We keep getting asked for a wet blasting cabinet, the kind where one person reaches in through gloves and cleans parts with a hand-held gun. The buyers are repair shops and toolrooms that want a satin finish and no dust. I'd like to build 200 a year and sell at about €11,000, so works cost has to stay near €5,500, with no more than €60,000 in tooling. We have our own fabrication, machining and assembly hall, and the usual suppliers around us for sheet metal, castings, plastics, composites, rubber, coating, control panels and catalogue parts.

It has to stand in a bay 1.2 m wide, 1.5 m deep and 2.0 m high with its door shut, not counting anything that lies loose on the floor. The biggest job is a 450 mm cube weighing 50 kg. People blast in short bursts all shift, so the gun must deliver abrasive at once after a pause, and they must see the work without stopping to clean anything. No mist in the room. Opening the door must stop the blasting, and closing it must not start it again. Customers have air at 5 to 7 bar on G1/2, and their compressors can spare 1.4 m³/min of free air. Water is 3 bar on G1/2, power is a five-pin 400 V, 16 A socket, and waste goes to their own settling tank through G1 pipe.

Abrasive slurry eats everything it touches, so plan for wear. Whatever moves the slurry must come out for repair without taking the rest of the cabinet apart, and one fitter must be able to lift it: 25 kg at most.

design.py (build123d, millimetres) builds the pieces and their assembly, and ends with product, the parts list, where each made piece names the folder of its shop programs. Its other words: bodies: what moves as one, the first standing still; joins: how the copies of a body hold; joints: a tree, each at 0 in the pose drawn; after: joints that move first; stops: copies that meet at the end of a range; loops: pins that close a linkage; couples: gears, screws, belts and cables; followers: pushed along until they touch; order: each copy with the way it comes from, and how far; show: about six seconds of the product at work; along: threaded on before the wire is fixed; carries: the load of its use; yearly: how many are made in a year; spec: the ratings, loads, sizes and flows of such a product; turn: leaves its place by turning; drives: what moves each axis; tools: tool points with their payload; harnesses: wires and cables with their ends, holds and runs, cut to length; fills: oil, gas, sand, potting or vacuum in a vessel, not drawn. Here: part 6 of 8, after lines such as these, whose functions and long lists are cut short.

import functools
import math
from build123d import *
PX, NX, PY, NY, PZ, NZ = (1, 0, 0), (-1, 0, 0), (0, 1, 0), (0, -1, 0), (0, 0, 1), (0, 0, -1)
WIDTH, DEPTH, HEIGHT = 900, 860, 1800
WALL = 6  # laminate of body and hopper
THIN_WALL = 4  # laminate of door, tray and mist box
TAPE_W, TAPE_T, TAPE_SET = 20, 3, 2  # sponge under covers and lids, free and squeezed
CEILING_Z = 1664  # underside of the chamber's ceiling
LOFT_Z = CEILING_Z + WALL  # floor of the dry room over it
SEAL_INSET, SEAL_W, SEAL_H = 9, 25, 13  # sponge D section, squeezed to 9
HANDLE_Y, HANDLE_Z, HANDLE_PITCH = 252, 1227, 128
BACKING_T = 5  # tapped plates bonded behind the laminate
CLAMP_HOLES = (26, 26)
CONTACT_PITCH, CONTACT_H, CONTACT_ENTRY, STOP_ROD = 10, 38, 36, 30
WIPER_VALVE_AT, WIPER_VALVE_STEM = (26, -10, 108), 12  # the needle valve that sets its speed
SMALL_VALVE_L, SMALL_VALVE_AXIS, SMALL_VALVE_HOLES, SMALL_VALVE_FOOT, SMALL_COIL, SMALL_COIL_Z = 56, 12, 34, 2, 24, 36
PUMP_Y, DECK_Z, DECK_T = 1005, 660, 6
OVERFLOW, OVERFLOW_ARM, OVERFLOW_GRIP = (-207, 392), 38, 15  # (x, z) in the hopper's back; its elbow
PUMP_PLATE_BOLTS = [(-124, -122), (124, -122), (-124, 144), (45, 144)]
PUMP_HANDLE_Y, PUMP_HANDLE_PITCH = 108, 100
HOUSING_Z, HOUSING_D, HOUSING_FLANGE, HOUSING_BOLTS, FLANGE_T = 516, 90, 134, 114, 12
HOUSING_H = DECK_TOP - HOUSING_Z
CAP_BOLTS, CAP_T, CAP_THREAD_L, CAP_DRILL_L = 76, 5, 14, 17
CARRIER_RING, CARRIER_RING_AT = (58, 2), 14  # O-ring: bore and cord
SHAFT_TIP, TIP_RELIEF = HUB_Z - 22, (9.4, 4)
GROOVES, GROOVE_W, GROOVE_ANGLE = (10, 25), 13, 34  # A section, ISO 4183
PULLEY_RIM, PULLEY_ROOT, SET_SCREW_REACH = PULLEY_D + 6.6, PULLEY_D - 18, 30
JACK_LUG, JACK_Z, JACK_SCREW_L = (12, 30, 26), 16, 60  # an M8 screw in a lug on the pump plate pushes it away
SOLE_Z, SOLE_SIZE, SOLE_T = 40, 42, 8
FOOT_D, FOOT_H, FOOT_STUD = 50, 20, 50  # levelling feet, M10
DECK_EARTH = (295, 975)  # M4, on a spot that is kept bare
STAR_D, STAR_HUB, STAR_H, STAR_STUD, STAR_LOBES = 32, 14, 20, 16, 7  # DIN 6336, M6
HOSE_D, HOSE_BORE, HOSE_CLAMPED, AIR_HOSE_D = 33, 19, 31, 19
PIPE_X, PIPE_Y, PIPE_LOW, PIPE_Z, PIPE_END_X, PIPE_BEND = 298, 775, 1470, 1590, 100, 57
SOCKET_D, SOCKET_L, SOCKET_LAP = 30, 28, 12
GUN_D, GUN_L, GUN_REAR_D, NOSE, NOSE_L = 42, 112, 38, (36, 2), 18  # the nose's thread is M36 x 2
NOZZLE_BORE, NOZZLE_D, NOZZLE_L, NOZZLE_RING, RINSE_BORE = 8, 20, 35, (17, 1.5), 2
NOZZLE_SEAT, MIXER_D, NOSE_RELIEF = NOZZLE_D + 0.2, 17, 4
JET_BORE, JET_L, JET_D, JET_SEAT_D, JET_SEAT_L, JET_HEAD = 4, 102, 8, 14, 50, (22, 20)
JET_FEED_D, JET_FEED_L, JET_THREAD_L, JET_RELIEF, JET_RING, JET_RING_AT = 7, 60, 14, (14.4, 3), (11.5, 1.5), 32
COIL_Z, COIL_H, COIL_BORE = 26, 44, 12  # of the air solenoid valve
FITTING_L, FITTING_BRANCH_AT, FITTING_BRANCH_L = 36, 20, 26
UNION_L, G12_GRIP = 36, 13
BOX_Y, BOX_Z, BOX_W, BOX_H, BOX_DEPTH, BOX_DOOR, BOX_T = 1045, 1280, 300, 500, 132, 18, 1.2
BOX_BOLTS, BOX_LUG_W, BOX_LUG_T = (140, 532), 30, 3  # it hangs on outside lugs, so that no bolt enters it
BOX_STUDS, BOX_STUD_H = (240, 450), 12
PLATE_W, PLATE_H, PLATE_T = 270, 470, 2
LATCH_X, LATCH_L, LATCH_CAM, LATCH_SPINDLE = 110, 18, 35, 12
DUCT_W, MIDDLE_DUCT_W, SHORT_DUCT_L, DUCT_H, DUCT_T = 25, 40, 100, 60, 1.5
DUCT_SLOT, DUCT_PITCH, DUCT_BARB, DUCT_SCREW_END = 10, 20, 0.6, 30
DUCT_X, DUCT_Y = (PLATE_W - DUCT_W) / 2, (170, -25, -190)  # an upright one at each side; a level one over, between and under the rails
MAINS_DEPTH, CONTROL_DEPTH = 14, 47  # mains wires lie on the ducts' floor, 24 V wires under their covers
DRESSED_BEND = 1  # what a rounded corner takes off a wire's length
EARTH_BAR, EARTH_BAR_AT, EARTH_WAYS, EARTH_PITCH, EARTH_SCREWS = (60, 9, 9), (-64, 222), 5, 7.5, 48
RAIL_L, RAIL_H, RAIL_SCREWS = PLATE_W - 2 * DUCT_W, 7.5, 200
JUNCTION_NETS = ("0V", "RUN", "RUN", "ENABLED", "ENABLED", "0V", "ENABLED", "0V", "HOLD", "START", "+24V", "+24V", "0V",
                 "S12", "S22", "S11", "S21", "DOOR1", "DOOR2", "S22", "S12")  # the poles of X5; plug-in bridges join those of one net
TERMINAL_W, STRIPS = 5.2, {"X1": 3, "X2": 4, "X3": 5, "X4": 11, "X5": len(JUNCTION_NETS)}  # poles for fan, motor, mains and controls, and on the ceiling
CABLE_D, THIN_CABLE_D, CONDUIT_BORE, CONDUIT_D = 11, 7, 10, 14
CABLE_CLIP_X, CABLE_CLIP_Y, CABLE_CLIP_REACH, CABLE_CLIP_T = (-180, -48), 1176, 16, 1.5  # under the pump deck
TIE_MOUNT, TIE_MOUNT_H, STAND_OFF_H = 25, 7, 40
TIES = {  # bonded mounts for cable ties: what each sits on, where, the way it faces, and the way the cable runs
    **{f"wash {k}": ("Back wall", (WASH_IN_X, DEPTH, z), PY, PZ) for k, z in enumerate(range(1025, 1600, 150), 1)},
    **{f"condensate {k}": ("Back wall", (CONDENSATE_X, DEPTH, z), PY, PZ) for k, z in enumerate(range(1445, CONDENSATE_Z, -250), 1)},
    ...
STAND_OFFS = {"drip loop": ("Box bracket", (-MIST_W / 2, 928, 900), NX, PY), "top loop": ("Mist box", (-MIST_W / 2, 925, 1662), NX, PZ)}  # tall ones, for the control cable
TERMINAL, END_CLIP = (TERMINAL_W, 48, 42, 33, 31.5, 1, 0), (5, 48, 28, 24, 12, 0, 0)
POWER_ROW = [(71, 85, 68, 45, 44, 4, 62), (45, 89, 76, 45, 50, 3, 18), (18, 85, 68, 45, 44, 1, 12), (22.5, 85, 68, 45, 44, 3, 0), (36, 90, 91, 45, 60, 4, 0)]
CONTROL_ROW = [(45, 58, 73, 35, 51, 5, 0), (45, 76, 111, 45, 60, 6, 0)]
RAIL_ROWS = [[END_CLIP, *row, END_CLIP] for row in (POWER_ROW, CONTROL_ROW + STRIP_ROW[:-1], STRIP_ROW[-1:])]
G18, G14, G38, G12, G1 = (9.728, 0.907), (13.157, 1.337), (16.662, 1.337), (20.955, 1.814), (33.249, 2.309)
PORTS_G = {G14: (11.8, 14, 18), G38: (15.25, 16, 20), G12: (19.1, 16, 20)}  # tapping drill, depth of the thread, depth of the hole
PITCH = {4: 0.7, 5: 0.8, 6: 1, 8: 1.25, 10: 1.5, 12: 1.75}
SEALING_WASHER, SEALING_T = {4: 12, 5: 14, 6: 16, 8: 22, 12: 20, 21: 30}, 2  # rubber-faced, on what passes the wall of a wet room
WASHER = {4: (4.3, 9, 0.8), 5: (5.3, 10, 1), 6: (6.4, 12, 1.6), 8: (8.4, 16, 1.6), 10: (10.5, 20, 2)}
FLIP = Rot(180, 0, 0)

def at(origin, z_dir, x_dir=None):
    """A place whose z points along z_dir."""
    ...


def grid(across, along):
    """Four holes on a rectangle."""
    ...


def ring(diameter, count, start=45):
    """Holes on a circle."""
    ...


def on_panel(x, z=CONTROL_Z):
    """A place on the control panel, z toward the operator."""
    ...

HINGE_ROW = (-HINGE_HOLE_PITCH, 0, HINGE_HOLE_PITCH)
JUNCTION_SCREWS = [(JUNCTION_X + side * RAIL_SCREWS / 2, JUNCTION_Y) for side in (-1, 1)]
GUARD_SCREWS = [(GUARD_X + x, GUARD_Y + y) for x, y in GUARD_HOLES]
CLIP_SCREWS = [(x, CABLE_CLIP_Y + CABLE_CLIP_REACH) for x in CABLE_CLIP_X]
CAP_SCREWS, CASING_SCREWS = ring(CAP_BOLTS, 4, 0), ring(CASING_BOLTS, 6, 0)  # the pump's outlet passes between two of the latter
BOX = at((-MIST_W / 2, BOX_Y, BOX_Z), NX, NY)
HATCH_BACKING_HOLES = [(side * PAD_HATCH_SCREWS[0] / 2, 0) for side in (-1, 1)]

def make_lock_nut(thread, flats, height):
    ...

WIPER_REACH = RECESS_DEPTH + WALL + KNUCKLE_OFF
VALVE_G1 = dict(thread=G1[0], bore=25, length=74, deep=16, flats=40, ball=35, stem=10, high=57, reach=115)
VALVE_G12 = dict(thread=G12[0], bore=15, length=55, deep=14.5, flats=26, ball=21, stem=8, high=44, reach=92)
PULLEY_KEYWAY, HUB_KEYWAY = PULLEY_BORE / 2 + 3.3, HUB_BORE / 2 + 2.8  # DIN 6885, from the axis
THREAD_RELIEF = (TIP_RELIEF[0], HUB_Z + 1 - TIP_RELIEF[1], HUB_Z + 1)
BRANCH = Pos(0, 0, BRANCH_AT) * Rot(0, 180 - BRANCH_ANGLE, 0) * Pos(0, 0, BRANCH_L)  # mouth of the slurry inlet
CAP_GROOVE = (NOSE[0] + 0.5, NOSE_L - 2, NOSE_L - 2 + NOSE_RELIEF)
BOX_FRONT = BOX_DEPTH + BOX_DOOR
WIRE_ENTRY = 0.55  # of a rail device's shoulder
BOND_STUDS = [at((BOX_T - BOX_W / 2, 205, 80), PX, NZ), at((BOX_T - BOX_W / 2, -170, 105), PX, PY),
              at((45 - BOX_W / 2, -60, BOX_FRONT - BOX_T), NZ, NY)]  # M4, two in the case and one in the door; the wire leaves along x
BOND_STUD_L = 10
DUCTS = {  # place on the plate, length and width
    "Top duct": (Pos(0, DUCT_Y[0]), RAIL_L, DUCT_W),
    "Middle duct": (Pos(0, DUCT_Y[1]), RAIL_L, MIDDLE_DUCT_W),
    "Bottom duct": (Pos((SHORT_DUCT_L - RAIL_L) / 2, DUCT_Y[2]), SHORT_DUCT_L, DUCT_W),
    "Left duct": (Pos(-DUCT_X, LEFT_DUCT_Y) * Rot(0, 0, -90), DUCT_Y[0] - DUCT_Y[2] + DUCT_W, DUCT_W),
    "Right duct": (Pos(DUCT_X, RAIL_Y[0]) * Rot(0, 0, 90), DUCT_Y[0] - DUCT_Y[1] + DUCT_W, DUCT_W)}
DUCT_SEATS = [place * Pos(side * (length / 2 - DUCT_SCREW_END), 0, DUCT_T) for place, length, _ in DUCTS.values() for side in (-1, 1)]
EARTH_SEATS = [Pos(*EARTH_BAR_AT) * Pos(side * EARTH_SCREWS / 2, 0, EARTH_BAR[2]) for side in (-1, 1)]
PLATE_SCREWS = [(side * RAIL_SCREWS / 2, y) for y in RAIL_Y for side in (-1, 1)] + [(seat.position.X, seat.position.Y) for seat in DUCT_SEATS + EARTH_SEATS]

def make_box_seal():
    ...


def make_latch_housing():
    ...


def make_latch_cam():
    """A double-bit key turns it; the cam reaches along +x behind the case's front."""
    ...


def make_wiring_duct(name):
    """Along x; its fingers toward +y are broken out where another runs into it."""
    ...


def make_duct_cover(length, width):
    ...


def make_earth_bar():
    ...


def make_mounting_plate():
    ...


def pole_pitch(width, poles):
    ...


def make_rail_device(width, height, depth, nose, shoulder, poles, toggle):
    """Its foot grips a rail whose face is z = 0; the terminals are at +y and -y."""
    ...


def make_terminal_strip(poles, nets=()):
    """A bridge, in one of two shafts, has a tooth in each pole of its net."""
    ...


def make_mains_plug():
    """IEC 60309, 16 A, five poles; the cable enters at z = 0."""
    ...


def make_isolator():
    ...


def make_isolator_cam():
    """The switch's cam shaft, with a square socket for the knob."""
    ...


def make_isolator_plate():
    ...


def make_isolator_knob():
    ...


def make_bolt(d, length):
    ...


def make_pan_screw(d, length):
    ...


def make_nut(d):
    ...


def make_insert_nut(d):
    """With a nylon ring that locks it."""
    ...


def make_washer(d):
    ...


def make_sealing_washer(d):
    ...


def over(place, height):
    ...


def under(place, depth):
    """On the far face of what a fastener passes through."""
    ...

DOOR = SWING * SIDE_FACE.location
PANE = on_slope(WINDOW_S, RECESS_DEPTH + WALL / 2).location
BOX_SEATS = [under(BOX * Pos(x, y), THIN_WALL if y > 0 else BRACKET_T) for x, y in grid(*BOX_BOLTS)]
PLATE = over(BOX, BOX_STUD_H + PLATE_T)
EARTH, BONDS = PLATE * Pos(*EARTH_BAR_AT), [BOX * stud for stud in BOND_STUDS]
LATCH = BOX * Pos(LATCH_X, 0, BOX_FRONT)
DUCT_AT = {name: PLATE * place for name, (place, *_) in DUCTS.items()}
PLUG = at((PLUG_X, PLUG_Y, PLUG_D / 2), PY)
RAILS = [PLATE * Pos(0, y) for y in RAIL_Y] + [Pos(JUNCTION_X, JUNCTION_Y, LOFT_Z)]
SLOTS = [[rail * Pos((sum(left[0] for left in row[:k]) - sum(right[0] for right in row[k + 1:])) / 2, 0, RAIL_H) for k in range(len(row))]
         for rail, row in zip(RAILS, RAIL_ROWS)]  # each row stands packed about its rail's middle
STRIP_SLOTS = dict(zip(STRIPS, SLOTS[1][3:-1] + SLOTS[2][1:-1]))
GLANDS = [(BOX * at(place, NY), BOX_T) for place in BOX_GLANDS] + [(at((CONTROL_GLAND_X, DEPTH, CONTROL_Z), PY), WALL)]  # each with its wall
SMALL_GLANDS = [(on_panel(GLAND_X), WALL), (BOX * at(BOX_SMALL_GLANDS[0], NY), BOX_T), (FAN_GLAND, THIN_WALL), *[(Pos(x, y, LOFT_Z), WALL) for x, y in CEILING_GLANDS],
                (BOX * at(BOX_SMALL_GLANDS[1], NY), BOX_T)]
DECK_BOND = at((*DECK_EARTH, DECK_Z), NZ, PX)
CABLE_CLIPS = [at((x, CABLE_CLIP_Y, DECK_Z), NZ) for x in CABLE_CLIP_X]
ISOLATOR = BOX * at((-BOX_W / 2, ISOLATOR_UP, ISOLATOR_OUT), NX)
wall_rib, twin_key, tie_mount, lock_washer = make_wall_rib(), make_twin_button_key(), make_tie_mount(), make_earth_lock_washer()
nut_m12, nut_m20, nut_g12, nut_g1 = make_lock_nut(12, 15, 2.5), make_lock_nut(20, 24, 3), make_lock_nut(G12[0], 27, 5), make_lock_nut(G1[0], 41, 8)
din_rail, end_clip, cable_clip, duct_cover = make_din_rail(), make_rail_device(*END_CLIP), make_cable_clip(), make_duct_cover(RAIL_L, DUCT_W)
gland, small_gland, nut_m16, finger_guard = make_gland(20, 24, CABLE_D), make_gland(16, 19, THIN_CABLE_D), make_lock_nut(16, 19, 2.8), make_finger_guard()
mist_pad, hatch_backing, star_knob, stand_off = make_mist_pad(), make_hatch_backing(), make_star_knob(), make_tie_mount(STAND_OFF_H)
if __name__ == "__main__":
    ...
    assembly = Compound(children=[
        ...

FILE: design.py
        over(BOX, BOX_FRONT - BOX_T) * make_box_seal(),  # Electrical box seal-1
        LATCH * make_latch_housing(),  # Latch housing-1
        LATCH * make_latch_cam(),  # Latch cam-1
        under(LATCH, BOX_T) * make_lock_nut(22, 27, 5),  # Latch nut-1
        *[over(place, SEALING_T) * make_bolt(6, 25) for place in BOX_SEATS],  # Box bolt
        *[place * make_sealing_washer(6) for place in BOX_SEATS],  # Box washer
        *[BOX * Pos(x, y, BOX_LUG_T) * make_washer(6) for x, y in grid(*BOX_BOLTS)],  # Lug washer
        *[BOX * Pos(x, y, BOX_LUG_T + WASHER[6][2]) * make_insert_nut(6) for x, y in grid(*BOX_BOLTS)],  # Box nut
        over(BOX, BOX_STUD_H) * make_mounting_plate(),  # Mounting plate-1
        *[PLATE * Pos(x, y) * make_bolt(6, 10) for x, y in grid(*BOX_STUDS)],  # Plate bolt
        DUCT_AT["Top duct"] * make_wiring_duct("Top duct"),  # Top duct-1
        DUCT_AT["Middle duct"] * make_wiring_duct("Middle duct"),  # Middle duct-1
        DUCT_AT["Bottom duct"] * make_wiring_duct("Bottom duct"),  # Bottom duct-1
        DUCT_AT["Left duct"] * make_wiring_duct("Left duct"),  # Left duct-1
        DUCT_AT["Right duct"] * make_wiring_duct("Right duct"),  # Right duct-1
        *[DUCT_AT[name] * duct_cover for name in ("Top duct", "Right duct")],  # Duct cover
        DUCT_AT["Middle duct"] * make_duct_cover(RAIL_L, MIDDLE_DUCT_W),  # Wide duct cover-1
        DUCT_AT["Bottom duct"] * make_duct_cover(SHORT_DUCT_L, DUCT_W),  # Short duct cover-1
        DUCT_AT["Left duct"] * make_duct_cover(*DUCTS["Left duct"][1:]),  # Long duct cover-1
        *[PLATE * seat * make_pan_screw(4, 8) for seat in DUCT_SEATS],  # Duct screw
        EARTH * make_earth_bar(),  # Earth bar-1
        *[PLATE * seat * make_pan_screw(4, 16) for seat in EARTH_SEATS],  # Earth bar screw
        *[place * lock_washer for place in BONDS + [DECK_BOND]],  # Earth lock washer
        over(DECK_BOND, 1.5) * make_pan_screw(4, 8),  # Earth screw-1
        *[over(place, 1.5) * make_nut(4) for place in BONDS],  # Earth nut
        *[rail * din_rail for rail in RAILS],  # DIN rail
        *[rail * Pos(side * RAIL_SCREWS / 2, 0, 1) * make_pan_screw(4, 8) for rail in RAILS[:2] for side in (-1, 1)],  # Rail screw
        *[Pos(x, y, LOFT_Z + 1) * make_pan_screw(4, 16) for x, y in JUNCTION_SCREWS],  # Junction screw
        *[at((x, y, CEILING_Z), NZ) * make_sealing_washer(4) for x, y in JUNCTION_SCREWS],  # Junction washer
        *[at((x, y, CEILING_Z - SEALING_T), NZ) * make_nut(4) for x, y in JUNCTION_SCREWS],  # Junction nut
        SLOTS[0][1] * make_rail_device(*POWER_ROW[0]),  # Residual current breaker-1
        SLOTS[0][2] * make_rail_device(*POWER_ROW[1]),  # Motor breaker-1
        SLOTS[0][3] * make_rail_device(*POWER_ROW[2]),  # Control breaker-1
        SLOTS[0][4] * make_rail_device(*POWER_ROW[3]),  # Fan relay-1
        SLOTS[0][5] * make_rail_device(*POWER_ROW[4]),  # Power supply-1
        SLOTS[1][1] * make_rail_device(*CONTROL_ROW[0]),  # Pump contactor-1
        SLOTS[1][2] * make_rail_device(*CONTROL_ROW[1]),  # Safety relay-1
        STRIP_SLOTS["X1"] * make_terminal_strip(STRIPS["X1"]),  # Terminal strip X1-1
        STRIP_SLOTS["X2"] * make_terminal_strip(STRIPS["X2"]),  # Terminal strip X2-1
        STRIP_SLOTS["X3"] * make_terminal_strip(STRIPS["X3"]),  # Terminal strip X3-1
        STRIP_SLOTS["X4"] * make_terminal_strip(STRIPS["X4"]),  # Terminal strip X4-1
        STRIP_SLOTS["X5"] * make_terminal_strip(STRIPS["X5"], JUNCTION_NETS),  # Terminal strip X5-1
        *[row[k] * end_clip for row in SLOTS for k in (0, -1)],  # End clip
        *[place * gland for place, _ in GLANDS],  # Gland
        *[under(place, wall) * nut_m20 for place, wall in GLANDS],  # Lock nut M20
        *[place * cable_clip for place in CABLE_CLIPS],  # Cable clip
        *[at((x, y, DECK_Z - CABLE_CLIP_T), NZ) * make_bolt(6, 10) for x, y in CLIP_SCREWS],  # Clip bolt
        *[at(*place) * tie_mount for _, *place in TIES.values()],  # Tie mount
        *[at(*place) * stand_off for _, *place in STAND_OFFS.values()],  # Stand-off mount
        PLUG * make_mains_plug(),  # Mains plug-1
        ISOLATOR * make_isolator(),  # Isolator-1
        ISOLATOR * make_isolator_cam(),  # Isolator cam-1
        ISOLATOR * make_isolator_plate(),  # Isolator plate-1
        ISOLATOR * make_isolator_knob(),  # Isolator knob-1
    ])


# ---------------------------------------------------------------- product
BLUE, BLUE_PAINT = "#0b62b0 plastic", "#0b62b0 paint"
LAMINATE = "cast epoxy"
STAINLESS = "stainless steel 304"


def made(material, finish, *names, **more):
    return {name: {"folder": name.lower().replace(" ", "_"), "material": material, "finish": finish, **more} for name in names}


def bought(name, material, finish, grams, *threads, **more):
    return {"bought": name, "material": material, "finish": finish, "grams": grams, **({"threads": list(threads)} if threads else {}), **more}


def standard(name, *pieces):
    return {piece: {"bought": name, "material": STAINLESS, "finish": "stainless"} for piece in pieces}


def thread(is_male, size, start, end):
    start, end = [list(p) if isinstance(p, (tuple, list)) else [0, 0, p] for p in (start, end)]
    return {"male": is_male, "d": size[0], "pitch": size[1], "from": start, "to": end}


male, female = functools.partial(thread, True), functools.partial(thread, False)


def tapped(d, holes, start, end):
    return [female((d, PITCH[d]), (x, y, start), (x, y, end)) for x, y in holes]


def port_thread(size, place):
    return female(size, point(place), point(place, z=-PORTS_G[size][1]))


def valve_ports(size, valve):
    return [female(size, (side * valve["length"] / 2, 0, 0), (side * (valve["length"] / 2 - valve["deep"]), 0, 0)) for side in (-1, 1)]


def many(name, count, first=1):
    return [f"{name}-{k}" for k in range(first, first + count)]


def one(*names):
    return [f"{name}-1" for name in names]


def point(place, x=0, y=0, z=0):
    return [round(v, 3) for v in (place * Pos(x, y, z)).position]


def way(place, direction=PZ):
    return [round(v, 5) for v in (place * Pos(direction)).position - place.position]


def joint(name, kind, on, moves, place, axis=PZ, span=None, **more):
    return {"name": name, "type": kind, "on": on, "moves": moves, "at": point(place), "axis": way(place, axis), **({"range": span} if span else {}), **more}


def lands(on, by, place, **more):
    return {"on": on, "by": by, "at": point(place), "out": way(place), **more}


def on_terminals(strip, side=-1, poles=None):
    """A cable's cores, with ferrules, on a whole strip or on its poles from one to another."""
    first, last = poles or (1, STRIPS[strip])
    entry = at(((first + last - 1 - STRIPS[strip]) * TERMINAL_W / 2, side * TERMINAL[1] / 2, WIRE_ENTRY * TERMINAL[4]), (0, side, 0))
    return lands(f"Terminal strip {strip}-1", "ferrule", STRIP_SLOTS[strip] * entry, row=way(STRIP_SLOTS[strip], PX), pitch=TERMINAL_W)


def in_gland(piece, number):
    place = (GLANDS if piece == "Gland" else SMALL_GLANDS)[number - 1][0]
    return {"by": f"{piece}-{number}", "at": point(place, z=10), "along": way(place)}


def through_ceiling(number):
    """A cable's gland in the ceiling, and the end of its conduit close under it."""
    return {"conduit": {"at": point(SMALL_GLANDS[number - 1][0], z=-15), "along": PZ}, "ceiling": in_gland("Small gland", number)}


MOUNTS = {name: (f"{piece}-{k}", seat, place, height) for piece, ties, height in (("Tie mount", TIES, TIE_MOUNT_H), ("Stand-off mount", STAND_OFFS, STAND_OFF_H))
          for k, (name, (seat, *place)) in enumerate(ties.items(), 1)}


def tied(diameter, *names):
    """The holds of a cable on those tie mounts."""
    return {name: {"tie": copy, "at": point(at(*place), z=height + diameter / 2), "along": place[2]} for name, (copy, _, place, height) in MOUNTS.items() if name in names}


def with_mounts(piece):
    """The steps that lay a piece down and bond its tie mounts on."""
    return [put(f"{piece}-1"), *[put(copy, place[1]) for copy, seat, place, _ in MOUNTS.values() if seat == piece]]


def cable(name, kind, diameter, after, first, second, holds, run, *cores, pins=None, conduit=None):
    """One cable from end a to end b; each core is net, colour and amps. pins: where the cores land at b, if not in turn;
    conduit: the hold or end up to which it lies in a conduit, against the blast."""
    stops = ["a", *run, "b"]
    bare = stops.index(conduit) if conduit else 0
    return {"name": name, "after": after, "ends": {"a": first, "b": second}, "holds": {**holds, **tied(CONDUIT_D, *stops[:bare]), **tied(diameter, *stops[bare:])},
            "runs": [{"via": stops[:bare + 1], "cover": f"conduit {CONDUIT_BORE}"}] * bool(conduit) + [stops[bare:]] * (conduit != "b"),
            "cables": [{"kind": kind, "d": diameter, "from": "a", "to": "b",
                        "cores": [[net, str(pin), str(pins[pin - 1] if pins else pin), colour, amps] for pin, (net, colour, amps) in enumerate(cores, 1)]}]}


def mouth(copy, place, branch=0):
    """Where a tube leaves a push-in fitting: at its end, or at a branch of that length."""
    return lands(copy, "fitting", place * (at((branch, 0, FITTING_BRANCH_AT), PX) if branch else Pos(0, 0, FITTING_L)))


def small_port(copy, place, side):
    return lands(copy, "fitting", place * at((side * SMALL_VALVE_L / 2, 0, SMALL_VALVE_AXIS), (side, 0, 0)))


def small_coil(copy, place):
    return lands(copy, "lead", place * at((SMALL_COIL / 2, 0, SMALL_COIL_Z), PX))


def on_device(row, slot, side, poles=None):
    """The upper or lower screw terminals of what stands on a rail: all, or its poles from one to another."""
    width, height, _, _, shoulder, count, _ = RAIL_ROWS[row][slot]
    (first, last), pitch = poles or (1, count), pole_pitch(width, count)
    entry = SLOTS[row][slot] * at(((first + last - 1 - count) * pitch / 2, side * height / 2, WIRE_ENTRY * shoulder), (0, side, 0))
    return lands(RAIL_DEVICES[row][slot], "ferrule", entry, row=way(entry, PX), pitch=pitch)


def top_and_foot(name, row, slot, poles=None):
    return {f"{name} top": on_device(row, slot, 1, poles), f"{name} foot": on_device(row, slot, -1, poles)}


def on_contacts(copy, x, side):
    return lands(copy, "ferrule", on_panel(x) * at((0, side * CONTACT_H / 2, -WALL - CONTACT_ENTRY), (0, side, 0)), row=PX, pitch=CONTACT_PITCH)


def on_earth_bar(first, last):
    entry = EARTH * at(((first + last - 1 - EARTH_WAYS) * EARTH_PITCH / 2, -EARTH_BAR[1] / 2, EARTH_BAR[2] / 2), NY)
    return lands("Earth bar-1", "ferrule", entry, row=way(entry, PX), pitch=EARTH_PITCH)


def on_stud(number):
    stud = BONDS[number - 1]
    return lands("Electrical box-1" if number < 3 else "Electrical box door-1", "ring M4", stud * at((0, 0, 0.5), PX), row=way(stud))


def on_isolator(side):
    return lands("Isolator-1", "ferrule", ISOLATOR * at((side * 21.5, 0, -38), (side, 0, 0)), row=way(BOX), pitch=8)


def dressed(first, second, *points, duct=None):
    """Wires bent by hand from one end or fork to the next, at which the points begin and end; in a duct they are tied."""
    length = sum(map(math.dist, points, points[1:])) - DRESSED_BEND * (len(points) - 2)
    return {"via": [first, round(length), *points[1:-1], second], "dressed": True, **({"in": f"{duct}-1", "cover": "ties"} if duct else {})}


def ducted(name, depth, risers, ends, wires):
    """Single wires in the ducts, at that depth over the plate. Those of each end leave by the nearest slot of the level duct that it faces;
    risers: the upright duct that leads from each level one to the next."""
    levels, forks, runs = list(DUCTS)[:len(DUCT_Y)], [{} for _ in DUCT_Y], []
    for end, place in ends.items():
        facing = round(place["out"][2])
        x, y, z = point(PLATE.inverse(), *place["at"])
        level, slot = sum(duct > y for duct in DUCT_Y) - (facing > 0), DUCT_PITCH * round(max(x, DUCT_SLOT - RAIL_L / 2) / DUCT_PITCH)
        fork, start = forks[level].setdefault(slot, (f"{end} fork", point(PLATE, slot, DUCT_Y[level], depth)))
        edge = DUCT_Y[level] - facing * (DUCTS[levels[level]][2] / 2 + 3)
        runs.append(dressed(fork, end, start, point(PLATE, slot, edge, max(MAINS_DEPTH, (depth + min(z, DUCT_H)) / 2)), *[point(PLATE, x, y + facing * out, z) for out in (15, 5)]))
    rows = [[row[slot] for slot in sorted(row)] for row in forks]
    for row, duct in zip(rows, levels):
        runs += [dressed(first, second, start, stop, duct=duct) for (first, start), (second, stop) in zip(row, row[1:])]
    for k, duct in enumerate(risers):
        x = DUCTS[duct][0].position.X
        (first, start), (second, stop) = [row[-1 if x > 0 else 0] for row in rows[k:k + 2]]
        runs.append(dressed(first, second, start, *[point(PLATE, x, y, depth) for y in DUCT_Y[k:k + 2]], stop, duct=duct))
    holds = {fork: {"at": place, "along": way(PLATE, PX)} for row in rows for fork, place in row}
    return {"name": name, "after": "Earth bar screw-1", "ends": ends, "holds": holds, "runs": runs, "wires": wires}


def phases(stage, first, second, *more):
    """The three phases, and what more is named, from pole to pole."""
    return [[stage + net, f"{first}.{pin}", f"{second}.{pin}", f"1.5 mm2 {'blue' if net == 'N' else 'black'}", 3.2] for pin, net in enumerate(("L1", "L2", "L3", *more), 1)]


def hose(name, kind, diameter, first, second, *run, after="@gun", conduit=False):
    """One hose from end a to end b; conduit: it lies in one, against the blast."""
    stops = ["a", *run, "b"]
    return {"name": name, "after": after, "ends": {"a": first, "b": second}, "holds": tied(CONDUIT_D if conduit else diameter, *run),
            "runs": [{"via": stops, "cover": f"conduit {CONDUIT_BORE}"} if conduit else stops], "cables": [{"kind": kind, "d": diameter, "from": "a", "to": "b"}]}


def put(copies, side=None, travel=40, **more):
    return {"put": [copies] if isinstance(copies, str) else copies, **({"from": list(side), "travel": travel} if side else {}), **more}


def by_door(copies, y, z, *moves, **more):
    """Carried in through the door's opening to its place at y and z; moves free it from its seat."""
    y, z = y + sum(move[1] for move in moves), z + sum(move[2] for move in moves)
    return put(copies, path=[*moves, (0, 0, DOORWAY_Z - z), (0, DOORWAY_Y - y, 0), (WIDTH, 0, 0)], **more)


def by_hatch(copies, *moves):
    """Let down through the roof hatch."""
    return put(copies, path=[*moves, (0, 0, HEIGHT - CEILING_Z + 40)])


def group(name, *steps):
    return {"group": name, "steps": list(steps)}


MOTOR_NAME = "IEC induction motor 90S B5, cast iron frame, 1.1 kW, 1420 rpm, 400 V"
WIPER_NAME = "pneumatic wiper motor on an angled foot, 90 degree sweep, 3 N m at 5 bar"
ARM_NAME = "spring-loaded wiper arm 240 mm with blade 225 mm, stainless"
CLAMP_NAME = "horizontal toggle clamp, 2.2 kN, spindle M8"
HINGE_NAME = "butt hinge 100 x 75 x 3, stainless, 3 screws a leaf, 35 kg a pair"
GAUGE_NAME = "panel pressure gauge 40, 0 to 10 bar, G1/8 at the back"
REGULATOR_NAME = "air pressure regulator G1/2, 0.5 to 8.5 bar, 3000 L/min, panel mounting"
STOP_NAME = "emergency stop button 22 mm, 35 mm head, twist release, with its contact blocks, 3 NC, 24 V 3 A"
TWIN_NAME = "twin push button 22 mm, start and stop, pilot lamp 24 V"
PEDAL_NAME = "foot switch, momentary, 24 V 10 A, IP65, 65 x 114"
LAMP_NAME = "sealed LED work lamp in a glass tube, 40 by 540 mm, 24 V 18 W, IP67"
FAN_NAME = "axial fan with external-rotor motor, 150 x 150 x 50, 230 V 38 W, 300 m3/h, IP55"
BOX_NAME = "steel wall enclosure 300 x 500 x 150, IP65, its door with foam seal and quarter-turn latch"
DRAIN_NAME, SUPPLY_NAME = "full-bore lever ball valve, G1 sockets, 30 bar", "full-bore lever ball valve, G1/2 sockets, 30 bar"
AIR_VALVE_NAME = "padlockable lever ball valve that vents its outlet when shut, G1/2 sockets, 14 bar"
RINSE_NAME = "rinse lance with spring-return thumb valve, nozzle 2 mm, tube 12 mm"
NEEDLE_NAME = "panel needle valve M12x1, angle pattern, tube 6 mm, 10 bar"
SOLENOID_NAME = "solenoid valve 2/2 G1/2, closed at rest, 10 bar, 24 V DC 8 W"
ISOLATOR_NAME = "rotary cam switch 16 A, 2 positions 0-1, 4-pole, 22 mm fixing"
KNOB_NAME = "padlockable isolator handle 22 mm, plate 48 x 48"
M12_FINE, M22_FINE = (12, 1), (22, 1.5)
CLAMP_NAMES = ("lower clamp", "upper clamp")
STRIP_COPIES = [f"Terminal strip {strip}-1" for strip in STRIPS]
RAIL_DEVICES = [[f"End clip-{2 * k + 1}", *row, f"End clip-{2 * k + 2}"] for k, row in enumerate((
    one("Residual current breaker", "Motor breaker", "Control breaker", "Fan relay", "Power supply"),
    one("Pump contactor", "Safety relay") + STRIP_COPIES[:-1], STRIP_COPIES[-1:]))]
DOOR_OUT, DOOR_IN, PANE_OUT = way(DOOR), way(DOOR, NZ), way(PANE)
DUCT_COVERS = one("Duct cover", "Wide duct cover", "Short duct cover", "Long duct cover") + ["Duct cover-2"]
GLANDS_IN = {"after": "Lock nut M20-4"}
DOORWAY_Y, DOORWAY_Z = 480, 1240
GUN_TRAVEL, GUN_SWING = 280, 30  # the hand lifts it off the sill and swings it on its hoses
GUN_IN = {"gun.slide": GUN_TRAVEL, "gun.turn": GUN_SWING / 2}
BOND_THREADS = [male((4, PITCH[4]), point(stud), point(stud, z=BOND_STUD_L)) for stud in BOND_STUDS]

product = {
    "name": "Manual wet blasting cabinet",
    "yearly": 200,
    "pieces": {
        **made(LAMINATE, BLUE, "Shell", "Door frame", "Back wall", "Ceiling", "Hopper", "Pump well", "Well foot", "Roof cover", "Glove collar", "Air inlet",
               "Inlet baffle", "Drip tray", "Vent baffle", "Door skin", "Door liner", "Mist box", "Mist lid", "Mist partition", "Belt guard", "Return chute", "Stilling baffle"),

        **made(LAMINATE, BLUE, "Ceiling seam", "Hopper seam", "Back seam"),
        **made("pultruded GRP", "grey plastic", "Pad ledge", "Wall rib", "Ceiling ledge", "Hopper ledge"),
        **made("aluminium 5052-H32", "aluminium", "Nameplate"),
        **made("aluminium 5052-H32", "dark grey paint", "Legend plate"),
        **made(STAINLESS, "stainless", "Floor bar", "Floor plate", "Rear floor plate", "Return screen", "Screen bail", "Column flange", "Column tube", "Casing plate", "Intake guard",
               "Impeller hub", "Impeller washer", "Seal carrier", "Delivery pipe", "Slurry pipe", "Pad grid", "Pad hatch", "Box bracket", "Casing spacer", "Pipe tail"),
        **made("stainless steel 420", "stainless", "Wear sleeve"),
        **made(STAINLESS, "stainless", "Hatch backing", threads=tapped(6, HATCH_BACKING_HOLES, 0, BACKING_T)),
        **made(STAINLESS, "stainless", "Hinge backing", threads=tapped(5, [(0, y) for y in HINGE_ROW], 0, BACKING_T)),
        **made(STAINLESS, "stainless", "Clamp backing", threads=tapped(5, grid(*CLAMP_HOLES), 0, BACKING_T)),
        **made(STAINLESS, "stainless", "Pipe socket", threads=[port_thread(G12, Pos(0, 0, SOCKET_L))]),
        **made(STAINLESS, "stainless", "Air jet", threads=[male(G38, JET_RELIEF[1], JET_THREAD_L), port_thread(G14, Pos(0, 0, -JET_HEAD[1]) * FLIP)]),
        **made("stainless steel 316", "stainless", "Pump shaft", threads=[male((12, PITCH[12]), SHAFT_TIP, THREAD_RELIEF[1])]),
        **made("mild steel S235", BLUE_PAINT, "Pump deck", threads=[
            *tapped(6, [(x, y - PUMP_Y) for x, y in GUARD_SCREWS + CLIP_SCREWS], DECK_T, 0), *tapped(4, [(DECK_EARTH[0], DECK_EARTH[1] - PUMP_Y)], DECK_T, 0),
            *tapped(8, PUMP_PLATE_BOLTS, DECK_T, 0)]),
        **made("mild steel S235", BLUE_PAINT, "Pump plate", "Deck leg"),
        **made("mild steel S235", BLUE_PAINT, "Leg sole", threads=tapped(10, [(0, 0)], SOLE_T, 0)),
        **made("mild steel S235", BLUE_PAINT, "Jack lug", threads=[female((8, PITCH[8]), *[(side * JACK_LUG[0] / 2, 0, JACK_Z) for side in (-1, 1)])]),
        **made("mild steel S235", "zinc steel", "Slide plate"),
        **made("galvanised steel DX51D", "zinc steel", "Mounting plate", threads=tapped(4, PLATE_SCREWS, PLATE_T, 0)),
        **made("cast iron", BLUE_PAINT, "Bearing housing", threads=[
            *tapped(8, ring(HOUSING_BOLTS, 4), 0, FLANGE_T), *tapped(8, ring(HOUSING_BOLTS, 4), HOUSING_H, HOUSING_H - FLANGE_T),
            *tapped(5, CAP_SCREWS, HOUSING_H, HOUSING_H - CAP_THREAD_L)]),
        **made("aluminium 6061-T6", "aluminium", "Bearing cap"),
        **made("cast iron", "blackened steel", "Pulley", threads=[female((6, 1), (PULLEY_KEYWAY, 0, GROOVES[1]), (SET_SCREW_REACH, 0, GROOVES[1]))]),
        **made("cast polyurethane", "#c8862a plastic", "Casing cover", "Impeller", "Pump casing"),  # 90 Shore A
        **made("UHMW-PE", "white plastic", "Agitator nozzle"),
        **made("cast polyurethane", "#4aa8cc plastic", "Gun body", threads=[port_thread(G38, FLIP), port_thread(G12, BRANCH), male(NOSE, GUN_L + NOSE_RELIEF, GUN_L + NOSE_L)]),
        **made("cast polyurethane", "#4aa8cc plastic", "Gun grip"),
        **made("cast polyurethane", "#a8173f plastic", "Nozzle cap", threads=[female(NOSE, 0, CAP_GROOVE[1])]),
        **made("rubber NBR", "black rubber", "Slinger"),
        **made("rubber NR", "black rubber", "Wear mat"),
        **made("rubber EPDM", "black rubber", "Deck gasket"),
        **made("foam", "black rubber", "Lid gasket", "Hatch gasket"),  # closed-cell EPDM sponge

        "Blast nozzle": bought("boron carbide blast nozzle 20 x 35, bore 8", "ceramic SiC", "dark grey", 22),
        "Window pane": bought("laminated safety glass 622 x 304 x 6, round corners", "glass", "clear", 2810),
        "Window gasket": bought("EPDM glazing profile with filler strip, for 6 mm wall and glass", "rubber EPDM", "#4a5260 rubber", 820),
        "Door seal": bought(f"EPDM sponge D section {SEAL_W} x {SEAL_H}, joined into a loop", "foam", "black rubber", 330),
        "Roof seal": bought(f"EPDM sponge tape {TAPE_W} x {TAPE_T}, self-adhesive", "foam", "black rubber", 30),
        "Vent seal": bought("EPDM U channel for a 10 mm edge, joined into a loop", "rubber EPDM", "black rubber", 75),
        "Left glove": bought("rubber blasting gauntlet 800 long, left, for a 210 mm port", "rubber NR", "black rubber", 520),
        "Right glove": bought("rubber blasting gauntlet 800 long, right, for a 210 mm port", "rubber NR", "black rubber", 520),
        "Glove clamp": bought("worm-drive hose clip 200 to 220, stainless", STAINLESS, "stainless", 43, flexible=True),
        "Hose clamp": bought("worm-drive hose clip 25 to 40, stainless", STAINLESS, "stainless", 11, flexible=True),
        "Riser hose": bought("rubber blast hose 19 x 33, 12 bar, 1.4 m", "rubber NR", "black rubber", 950, tube=HOSE_D),
        "Return hose": bought("rubber water hose 25 x 33, 0.65 m", "rubber EPDM", "black rubber", 280, tube=HOSE_D),
        "Hose grommet": bought("EPDM grommet for a 33 mm hose, hole 42, wall 12", "rubber EPDM", "black rubber", 16),
        **{handle: bought("bow handle 100 mm, stainless, M6", STAINLESS, "stainless", 138, *tapped(6, [(0, -PUMP_HANDLE_PITCH / 2), (0, PUMP_HANDLE_PITCH / 2)], 0, 12))
           for handle in ("Pump handle", "Chute handle")},
        "Door handle": bought("bow handle 128 mm, stainless, M6", STAINLESS, "stainless", 160, *tapped(6, [(0, -HANDLE_PITCH / 2), (0, HANDLE_PITCH / 2)], 0, 12)),
        "Hinge fixed leaf": bought(HINGE_NAME, STAINLESS, "stainless", 140),
        "Hinge moving leaf": bought(HINGE_NAME, STAINLESS, "stainless", 95),
        "Clamp base": bought(CLAMP_NAME, "zinc steel", "zinc steel", 75),
        "Clamp bar": bought(CLAMP_NAME, "zinc steel", "zinc steel", 95),
        "Clamp handle": bought(CLAMP_NAME, "zinc steel", "zinc steel", 55),
        "Clamp link": bought(CLAMP_NAME, "zinc steel", "zinc steel", 8),
        "Clamp grip": bought(CLAMP_NAME, "PVC", "#d0143c plastic", 20),
        "Door switch": bought("coded magnetic safety door switch M12, 2 channels, on within 12 mm, 24 V 0.2 A, IP67", "PBT-GF30", "white plastic", 8, male(M12_FINE, 0, -22)),
        "Door magnet": bought("coded magnet 14 x 13 for a safety door switch, potted", "PBT-GF30", "black plastic", 4),
        "Regulator": bought(REGULATOR_NAME, "aluminium", "black paint", 620, male((42, 1.5), -WALL, 14),
                            *[female(G12, (side * 35, 0, -52), (side * 20, 0, -52)) for side in (-1, 1)], female(G14, -WALL - 72, -WALL - 60)),
        "Regulator knob": bought(REGULATOR_NAME, "acetal (POM)", "black plastic", 30),
        "Regulator nut": bought("panel nut M42x1.5, acetal", "acetal (POM)", "black plastic", 14, female((42, 1.5), 0, 12)),
        "Gauge": bought(GAUGE_NAME, "brass", "black paint", 70, male(G18, -20, -40)),
        "Gauge dial": bought(GAUGE_NAME, "aluminium", "white paint", 2),
        "Gauge pointer": bought(GAUGE_NAME, "aluminium", "black paint", 0.2),
        "Gauge stirrup": bought("U clamp for a panel gauge 40", "zinc steel", "zinc steel", 14),
        "Gauge nut": bought("hex lock nut G1/8, 14 across flats, 3.5 high", "brass", "nickel", 3, female(G18, 0, 3.5)),
        "Emergency stop": bought(STOP_NAME, "PA6", "black plastic", 14, male(M22_FINE, 0, -18)),
        "Emergency stop head": bought(STOP_NAME, "PA6", "#d0143c plastic", 10),
        "Twin button": bought(TWIN_NAME, "PA6", "white plastic", 30, male(M22_FINE, 0, -18)),
        "Start key": bought(TWIN_NAME, "PA6", "#2f9a55 plastic", 4),
        "Stop key": bought(TWIN_NAME, "PA6", "red plastic", 4),
        "Pilot lens": bought(TWIN_NAME, "PC", "#f0b050 plastic", 1),
        "Emergency stop contact": bought(STOP_NAME, "PA6", "grey plastic", 22, female(M22_FINE, 0, -13)),
        "Twin button contacts": bought("fixing ring M22 with contact blocks, 1 NC, LED, 1 NO, 24 V 3 A", "PA6", "grey plastic", 42, female(M22_FINE, 0, -13)),
        "Small gland": bought("domed nylon gland M16x1.5 with long thread, for a 7 mm cable, IP68", "PA6", "black plastic", 6, male((16, 1.5), 0, -12)),
        "Gland": bought("domed nylon gland M20x1.5 with long thread, for an 11 mm cable, IP68", "PA6", "light grey plastic", 10, male((20, 1.5), 0, -12)),
        "Panel elbow": bought("push-in bulkhead elbow M12x1, 6 mm tube, 10 bar", "brass", "nickel", 30, male(M12_FINE, 0, -20)),
        "Lock nut M12": bought("hex lock nut M12x1, 15 across flats, 2.5 high", "brass", "nickel", 2, female(M12_FINE, 0, 2.5)),
        "Lock nut M16": bought("hex lock nut M16x1.5, 19 across flats, 2.8 high", "brass", "nickel", 3, female((16, 1.5), 0, 2.8)),
        "Lock nut M20": bought("hex lock nut M20x1.5, 24 across flats, 3 high", "brass", "nickel", 5, female((20, 1.5), 0, 3)),
        "Lock nut G12": bought("hex lock nut G1/2, 27 across flats, 5 high", "brass", "nickel", 12, female(G12, 0, 5)),
        "Lock nut G1": bought("back nut G1, PVC", "PVC", "grey plastic", 7, female(G1, 0, 8)),
        "Foot switch": bought(PEDAL_NAME, "ABS", "black plastic", 99),
        "Foot switch pedal": bought(PEDAL_NAME, "ABS", "grey plastic", 30),
        "Wiper motor": bought(WIPER_NAME, "aluminium", "aluminium", 925, female((6, PITCH[6]), WIPER_VALVE_AT, point(Pos(WIPER_VALVE_AT), z=-WIPER_VALVE_STEM - 2))),
        "Wiper valve knob": bought(WIPER_NAME, "brass", "nickel", 25, male((6, PITCH[6]), 1, 3 - WIPER_VALVE_STEM)),
        "Wiper boot": bought("spindle sealing sleeve 13.5 x 22 x 30, EPDM", "rubber EPDM", "black rubber", 8),
        "Wiper spindle": bought(WIPER_NAME, STAINLESS, "stainless", 45, male((5, PITCH[5]), -WIPER_REACH - 6, -WIPER_REACH - 15)),
        "Wiper head": bought(ARM_NAME, STAINLESS, "stainless", 28),
        "Wiper arm": bought(ARM_NAME, STAINLESS, "stainless", 85),
        "Wiper blade": bought(ARM_NAME, "rubber EPDM", "black rubber", 30),
        "Wash nozzle": bought("gooseneck spray nozzle, stud M12x1, side inlet for a 6 mm tube, bore 2", "acetal (POM)", "black plastic", 25, male(M12_FINE, 0, 22)),
        "Lamp": bought(LAMP_NAME, "aluminium", "black paint", 120),
        "Lamp glass": bought(LAMP_NAME, "glass", "clear", 648),
        "Lamp shield": bought("clear polycarbonate guard sleeve for a 40 mm tube, 494 long", "PC", "clear", 116),
        "Lamp clamp": bought("tube clip 40 mm on a two-hole foot, stainless", STAINLESS, "stainless", 40),
        "Tank connector": bought("tank connector G1, PVC, for a 6 mm wall", "PVC", "grey plastic", 25, male(G1, -WALL, 26)),
        "Mist drain": bought("tank outlet G1 with a tail for a 25 mm hose, PVC", "PVC", "grey plastic", 40, male(G1, -THIN_WALL, 26)),
        "Tank gasket": bought("flat EPDM gasket for a G1 tank connector, 33.5 x 44 x 2", "rubber EPDM", "black rubber", 1.5),
        "Overflow elbow": bought("elbow G1, two sockets, PVC", "PVC", "grey plastic", 65, female(G1, 0, OVERFLOW_GRIP + 1),
                                 female(G1, (OVERFLOW_ARM, 0, OVERFLOW_ARM), (OVERFLOW_ARM - OVERFLOW_GRIP - 1, 0, OVERFLOW_ARM))),
        "Drain valve": bought(DRAIN_NAME, "brass", "nickel", 420, *valve_ports(G1, VALVE_G1)),
        "Drain valve lever": bought(DRAIN_NAME, STAINLESS, "red paint", 120),
        "Supply valve": bought(SUPPLY_NAME, "brass", "nickel", 170, *valve_ports(G12, VALVE_G12)),
        "Supply valve lever": bought(SUPPLY_NAME, STAINLESS, "red paint", 50),
        "Air valve": bought(AIR_VALVE_NAME, "brass", "nickel", 180, *valve_ports(G12, VALVE_G12)),
        "Air valve lever": bought(AIR_VALVE_NAME, STAINLESS, "red paint", 50),
        "Bearing inner ring": {"bought": "BEARING 6206"},
        "Bearing outer ring": {"bought": "BEARING 6206"},
        "Circlip": bought("shaft circlip DIN 471 30 x 1.5, groove 28.6 x 1.6", "spring steel", "blackened steel", 3.3, flexible=True),
        "Shaft seal": bought("rotary shaft seal 35 x 47 x 7, type A, nbr, stainless garter", "rubber NBR", "black rubber", 12),
        "Grease elbow": bought("push-in swivel elbow M6 for a 6 mm grease tube", "brass", "nickel", 18, male((6, PITCH[6]), 0, -7)),
        "Grease nipple": bought("bulkhead grease nipple M12x1, push-in for a 6 mm tube", "brass", "nickel", 26, male(M12_FINE, 0, -20)),
        "Cover O-ring": bought("O-ring 217 x 2.5, NBR 70", "rubber NBR", "black rubber", 4),
        "Port O-ring": bought("O-ring 24 x 2.5, NBR 70", "rubber NBR", "black rubber", 0.5),
        "Levelling foot": bought("levelling foot 50, stud M10 x 50, stainless", STAINLESS, "stainless", 160, male((10, PITCH[10]), FOOT_H, FOOT_H + FOOT_STUD)),
        "Bore circlip": bought("bore circlip DIN 472 62 x 2, groove 65 x 2.15", "spring steel", "blackened steel", 12, flexible=True),
        **{f"{name} O-ring": {"bought": f"ORING {bore}x{cord}", "material": "rubber NBR", "finish": "black rubber"}
           for name, (bore, cord) in (("Carrier", CARRIER_RING), ("Jet", JET_RING), ("Nozzle", NOZZLE_RING))},
        "Impeller key": bought("parallel key DIN6885 A 6 x 6 x 20, stainless", "stainless steel 316", "stainless", 5),
        "Pulley key": bought("round-ended key 8 x 7 x 25 to DIN 6885, C45", "steel C45", "steel", 10),
        "Belt": bought("V-belt A32, 13 x 8, inside length 813", "rubber", "black rubber", 88, flexible=True),
        "Pump motor": bought(MOTOR_NAME, "cast iron", "#44506a paint", 18800),
        "Motor terminal box": bought(MOTOR_NAME, "cast iron", "#3f78bd paint", 1400),
        "Motor cowl": bought(MOTOR_NAME, "mild steel", "#44506a paint", 400),
        "Motor shaft": bought(MOTOR_NAME, "steel C45", "steel", 1400),
        "Delivery elbow": bought("elbow hose barb fitting G1/2, hose 19 mm, stainless", "stainless steel 316", "stainless", 150, male(G12, 0, -G12_GRIP)),
        "Pipe hanger": bought("pipe clip 19 mm on a stud M8, stainless", STAINLESS, "stainless", 120, male((8, PITCH[8]), CEILING_Z - PIPE_Z, CEILING_Z - PIPE_Z + 20)),
        "Slurry hose end": bought("swivel hose tail G1/2 with crimp ferrule, hose 19 mm, stainless", STAINLESS, "stainless", 130, male(G12, 0, -12)),
        "Air hose end": bought("swivel hose tail G1/4 with crimp ferrule, hose 13 mm, stainless", STAINLESS, "stainless", 55, male(G14, 0, -12)),
        "Rinse gun": bought(RINSE_NAME, "aluminium", "aluminium", 110),
        "Rinse gun button": bought(RINSE_NAME, "brass", "nickel", 14),
        "Bulkhead": bought("bulkhead fitting G1/2 male to female, brass", "brass", "nickel", 110, male(G12, -WALL, 24), female(G12, -WALL - 20, -WALL - 5.5)),
        "Supply tee": bought("push-in run tee G1/2 male, tubes 12 and 6 mm, 10 bar", "brass", "nickel", 110, male(G12, 0, -10)),
        "Rinse fitting": bought("push-in stud G1/2 male, tube 12 mm, 10 bar", "brass", "nickel", 95, male(G12, 0, -10)),
        "Wash tee": bought("tee G1/2 male to female with a push-in branch 6 mm, 10 bar", "brass", "nickel", 155, female(G12, 0, 14.5), male(G12, FITTING_L, FITTING_L + G12_GRIP)),
        "Air union": bought("cone-seat union G1/2 male to female, brass, 16 bar", "brass", "nickel", 180, female(G12, 0, 14.5), male(G12, UNION_L, UNION_L + G12_GRIP)),
        "Air elbow": bought("swivel push-in elbow G1/2 male, tube 12 mm, 10 bar", "brass", "nickel", 120, male(G12, 0, -12)),
        "Gauge tap": bought("push-in stud G1/4 male, tube 6 mm, 10 bar", "brass", "nickel", 45, male(G14, 0, -10)),
        "Gauge fitting": bought("push-in stud G1/8 female, tube 6 mm, 10 bar", "brass", "nickel", 30, female(G18, 0, 8)),
        "Gauge tee": bought("push-in run tee G1/8 female, tubes 6 mm, 10 bar", "brass", "nickel", 42, female(G18, 0, 8)),
        "Needle valve": bought(NEEDLE_NAME, "brass", "nickel", 70, male(M12_FINE, -WALL, 6), female((6, PITCH[6]), 6, -6)),
        "Needle valve knob": bought(NEEDLE_NAME, "brass", "nickel", 20, male((6, PITCH[6]), 9, -11)),
        "Wiper solenoid valve": bought("pneumatic solenoid valve 3/2, vented at rest, tubes 6 mm, 8 bar, 24 V DC 3 W", "PA6-GF30", "black plastic", 75),
        "Wash solenoid valve": bought("water solenoid valve 2/2, closed at rest, tubes 6 mm, 8 bar, 24 V DC 3 W", "PA6-GF30", "black plastic", 72),
        "Air filter": bought("air line filter G1/2 with water trap and inlet nipple, 10 bar", "aluminium", "grey paint", 420, female(G12, 0, 14.5), male(G12, 72, 86)),
        "Feed elbow": bought("bulkhead elbow G1/2 male to G1/4 female, brass", "brass", "nickel", 330, male(G12, 0, 26), female(G14, (-18, 0, -30), (-5.5, 0, -30))),
        "Check valve": bought("angle check valve G1/2, brass, 16 bar", "brass", "brass", 260, female(G12, 0, 13), male(G12, (-40, 0, 30), (-53, 0, 30))),
        "Air solenoid valve": bought(SOLENOID_NAME, "brass", "brass", 440, male(M12_FINE, COIL_Z + COIL_H - 3, COIL_Z + COIL_H + 5),
                                     *[female(G12, (side * 33, 0, 0), (side * 18.5, 0, 0)) for side in (-1, 1)]),
        "Solenoid coil": bought(SOLENOID_NAME, "copper", "black plastic", 160),
        "Mist filter pad": bought("washable open-cell demister pad 199 x 248 x 100", "foam", "dark grey", 150),
        "Star knob": bought("star knob 32, M6x16 stud, DIN 6336", "PA6-GF30", "black plastic", 14, male((6, PITCH[6]), 0, -STAR_STUD)),
        "Exhaust fan": bought(FAN_NAME, "aluminium", "black paint", 650),
        "Exhaust fan rotor": bought(FAN_NAME, "PBT-GF30", "black plastic", 250),
        "Finger guard": bought("wire finger guard 150, holes 130 x 130, stainless", STAINLESS, "stainless", 42),
        "Electrical box": bought(BOX_NAME, "mild steel", "light grey paint", 3800, *tapped(6, grid(*BOX_STUDS), BOX_STUD_H, BOX_T), *BOND_THREADS[:2]),
        "Electrical box door": bought(BOX_NAME, "mild steel", "light grey paint", 1650, BOND_THREADS[2]),
        "Electrical box seal": bought(BOX_NAME, "foam", "black rubber", 25),
        "Latch housing": bought(BOX_NAME, "zinc", "chrome", 38, male(M22_FINE, 0, -LATCH_L)),
        "Latch cam": bought(BOX_NAME, "zinc steel", "zinc steel", 40),
        "Latch nut": bought(BOX_NAME, "brass", "nickel", 10, female(M22_FINE, 0, 5)),
        **{duct: bought(f"slotted wiring duct {width} x {DUCT_H}, PVC, {length} long", "PVC", "grey plastic", round(0.002 * (width + 70) * length))
           for duct, (_, length, width) in DUCTS.items()},
        **{cover[:-2]: bought(f"snap-on cover for a wiring duct {width}, PVC, {length} long", "PVC", "grey plastic", round(0.0014 * (width + 9) * length))
           for cover, (_, length, width) in zip(DUCT_COVERS, DUCTS.values())},
        "Earth bar": bought("brass earth bar 9 x 9, 5 ways, 10 mm2", "brass", "brass", 32),
        "DIN rail": bought(f"DIN rail 35 x 7.5, {RAIL_L} long", "zinc steel", "zinc steel", 78),
        "Residual current breaker": bought("residual current breaker 4-pole C10, 30 mA, 400 V", "PA6-GF30 V0", "light grey plastic", 420),
        "Motor breaker": bought("motor protection breaker 3-pole, 2.5 to 4 A, 400 V, trips on phase loss", "PA6-GF30 V0", "light grey plastic", 260),
        "Control breaker": bought("circuit breaker 1-pole C2 230 V", "PA6-GF30 V0", "light grey plastic", 110),
        "Power supply": bought("rail power supply 24 V 3.8 A 90 W", "PA6-GF30 V0", "light grey plastic", 270),
        "Pump contactor": bought("mini contactor, 3 poles and 1 NC mirror contact, 400 V 9 A AC-3, coil 24 V DC", "PA6-GF30 V0", "light grey plastic", 130),
        "Safety relay": bought("safety relay 24 V, 2 channels with cross-fault detection, monitored start, 2 NO 5 A", "PA6-GF30 V0", "yellow plastic", 210),
        "Fan relay": bought("control relay 2 NO 6 A, coil 24 V DC", "PA6-GF30 V0", "light grey plastic", 90),
        **{f"Terminal strip {strip}": bought(f"terminal block strip for a 35 mm rail, {poles} poles{' with plug-in bridges' * (strip == 'X5')}, 2.5 mm2, 24 A", "PA6-GF30 V0", "light grey plastic", round(7.3 * poles))
           for strip, poles in STRIPS.items()},
        "Earth lock washer": bought("serrated lock washer 4.3 to DIN 6798 A", "spring steel", "zinc steel", 0.12),
        "Mains plug": bought("industrial mains plug IEC 60309, 3P+N+E, 400 V 16 A", "PA6", "red plastic", 200),
        "Cable clip": bought("rubber-lined P-clip for an 11 mm cable, stainless, M6", STAINLESS, "stainless", 7),
        "Tie mount": bought("cable tie mount 25 x 25, for bonding, nylon", "PA6", "black plastic", 1.8),
        "Stand-off mount": bought("stand-off cable tie mount 25 x 25 x 40, for bonding, nylon", "PA6", "black plastic", 5),
        "End clip": bought("end clip for a 35 mm rail, screwless, 6 wide", "PA6-GF30 V0", "grey plastic", 6),
        "Isolator": bought(ISOLATOR_NAME, "PA6", "black plastic", 81, female(M22_FINE, -BOX_T, -BOX_T - 11)),
        "Isolator cam": bought(ISOLATOR_NAME, "acetal (POM)", "white plastic", 4),
        "Isolator plate": bought(KNOB_NAME, "ABS", "yellow plastic", 12, male(M22_FINE, 0, -11)),
        "Isolator knob": bought(KNOB_NAME, "PA6", "red plastic", 9),

        **standard("TAPPING 4.2x16", "Roof screw"),
        **standard("ISO7045 M4x8", "Rail screw", "Duct screw", "Earth screw"),
        **standard("ISO7045 M4x16", "Fan screw", "Earth bar screw", "Junction screw", "Solenoid screw"),
        **standard("ISO7045 M5x16", "Clamp screw", "Lamp screw"),
        **standard("ISO7045 M5x30", "Grip screw"),
        **standard("ISO4762 M5x16", "Cap screw"),
        **standard("ISO7045 M6x50", "Handle screw"),
        **standard("ISO10642 M5x12", "Door leaf screw"),
        **standard("ISO10642 M5x16", "Wall leaf screw"),
        **standard("ISO4026 M6x12", "Pulley set screw"),
        **standard("ISO4017 M6x10", "Plate bolt", "Clip bolt"),
        **standard("ISO4017 M6x12", "Guard bolt"),
        **standard("ISO4017 M6x16", "Chute bolt", "Pump handle bolt"),
        **standard("ISO4017 M6x25", "Lid bolt", "Wiper bolt", "Box bolt"),
        **standard("ISO4017 M6x90", "Casing bolt"),
        **standard("ISO4017 M8x12", "Pump plate bolt"),
        **standard("ISO4017 M8x20", "Housing bolt", "Column bolt"),
        **standard("ISO4017 M8x25", "Mist bolt"),
        **standard("ISO4017 M8x30", "Deck bolt"),
        **standard(f"ISO4017 M8x{JACK_SCREW_L}", "Jack screw"),
        **standard("ISO4017 M10x40", "Motor bolt"),
        **standard("ISO4032 M4", "Junction nut", "Solenoid nut", "Earth nut"),
        **standard("ISO10511 M4", "Fan nut", "Wash solenoid nut"),
        **standard("ISO4032 M5", "Lamp nut"),
        **standard("ISO4032 M8", "Hanger nut", "Jack nut"),
        **standard("ISO4032 M10", "Foot nut"),
        **standard("ISO7040 M10", "Motor nut"),
        **standard("ISO7040 M5", "Grip nut", "Wiper arm nut"),
        **standard("ISO7040 M6", "Casing nut", "Lid nut", "Wiper nut", "Box nut"),
        **standard("ISO7040 M8", "Deck nut", "Mist nut"),
        **standard("ISO7040 M12", "Impeller nut"),
        **standard("ISO7089 M6", "Wiper washer", "Lid washer", "Guard washer", "Lug washer", "Chute washer", "Casing washer"),
        **{piece: bought(f"sealing washer {d + 0.4} x {SEALING_WASHER[d]} x {SEALING_T}, stainless with an EPDM face", STAINLESS, "stainless", grams)
           for piece, d, grams in (("Junction washer", 4, 1), ("Solenoid washer", 4, 1), ("Lamp washer", 5, 1.3), ("Box washer", 6, 1.6), ("Handle washer", 6, 1.6),
                                   ("Mist washer", 8, 3), ("Hanger washer", 8, 3), ("Stem washer", 12, 1.8), ("Bulkhead washer", 21, 3.2))},
        **standard("ISO7089 M8", "Deck washer"),
        **{piece: bought("spring lock washer 8.1 to DIN 127 B, stainless", STAINLESS, "stainless", 1.6) for piece in ("Housing lock washer", "Column lock washer")},
        **standard("ISO7089 M10", "Motor washer"),
    },
    "bodies": {
        "cabinet": one("Shell"),
        "door": one("Door skin", "Door liner", "Door seal", "Door handle", "Door magnet") + many("Handle screw", 2) + many("Handle washer", 2)
        + many("Hinge moving leaf", 2) + many("Hinge backing", 2, 3) + many("Door leaf screw", 6),
        **{f"{name} {part}": [f"{piece}-{k}" for piece in pieces] for k, name in enumerate(CLAMP_NAMES, 1)
           for part, pieces in (("link", ["Clamp link"]), ("handle", ["Clamp handle", "Clamp grip"]), ("bar", ["Clamp bar"]))},
        "pump rotor": one("Pump shaft", "Wear sleeve", "Slinger", "Impeller", "Impeller hub", "Impeller key", "Impeller washer", "Impeller nut", "Pulley key", "Pulley", "Pulley set screw")
        + many("Bearing inner ring", 2) + many("Circlip", 2),
        "motor rotor": ["Motor shaft-1", "Pulley-2", "Pulley set screw-2"],
        "fan rotor": one("Exhaust fan rotor"),
        "wiper spindle": one("Wiper spindle", "Wiper head", "Wiper arm nut"),
        "wiper arm": one("Wiper arm", "Wiper blade"),
        "gun": one("Gun body", "Gun grip", "Air jet", "Jet O-ring", "Nozzle O-ring", "Blast nozzle", "Nozzle cap") + many("Grip screw", 2) + many("Grip nut", 2)
        + ["Slurry hose end-2", "Air hose end-2"],
        "pedal": one("Foot switch pedal"),
        "regulator knob": one("Regulator knob"),
        "blast gauge hand": ["Gauge pointer-1"],
        "supply gauge hand": ["Gauge pointer-2"],
        "stop head": one("Emergency stop head"),
        "start key": one("Start key"),
        "stop key": one("Stop key"),
        "slurry drain lever": ["Drain valve lever-1"],
        "water drain lever": ["Drain valve lever-2"],
        "air valve lever": one("Air valve lever"),
        "water valve lever": one("Supply valve lever"),
        "wash valve knob": one("Needle valve knob"),
        "wiper valve knob": one("Wiper valve knob"),
        "rinse button": one("Rinse gun button"),
        "box door": one("Electrical box door", "Electrical box seal", "Latch housing", "Latch nut") + ["Earth lock washer-3", "Earth nut-3"],
        "latch cam": one("Latch cam"),
        "isolator knob": one("Isolator knob", "Isolator cam"),
    },
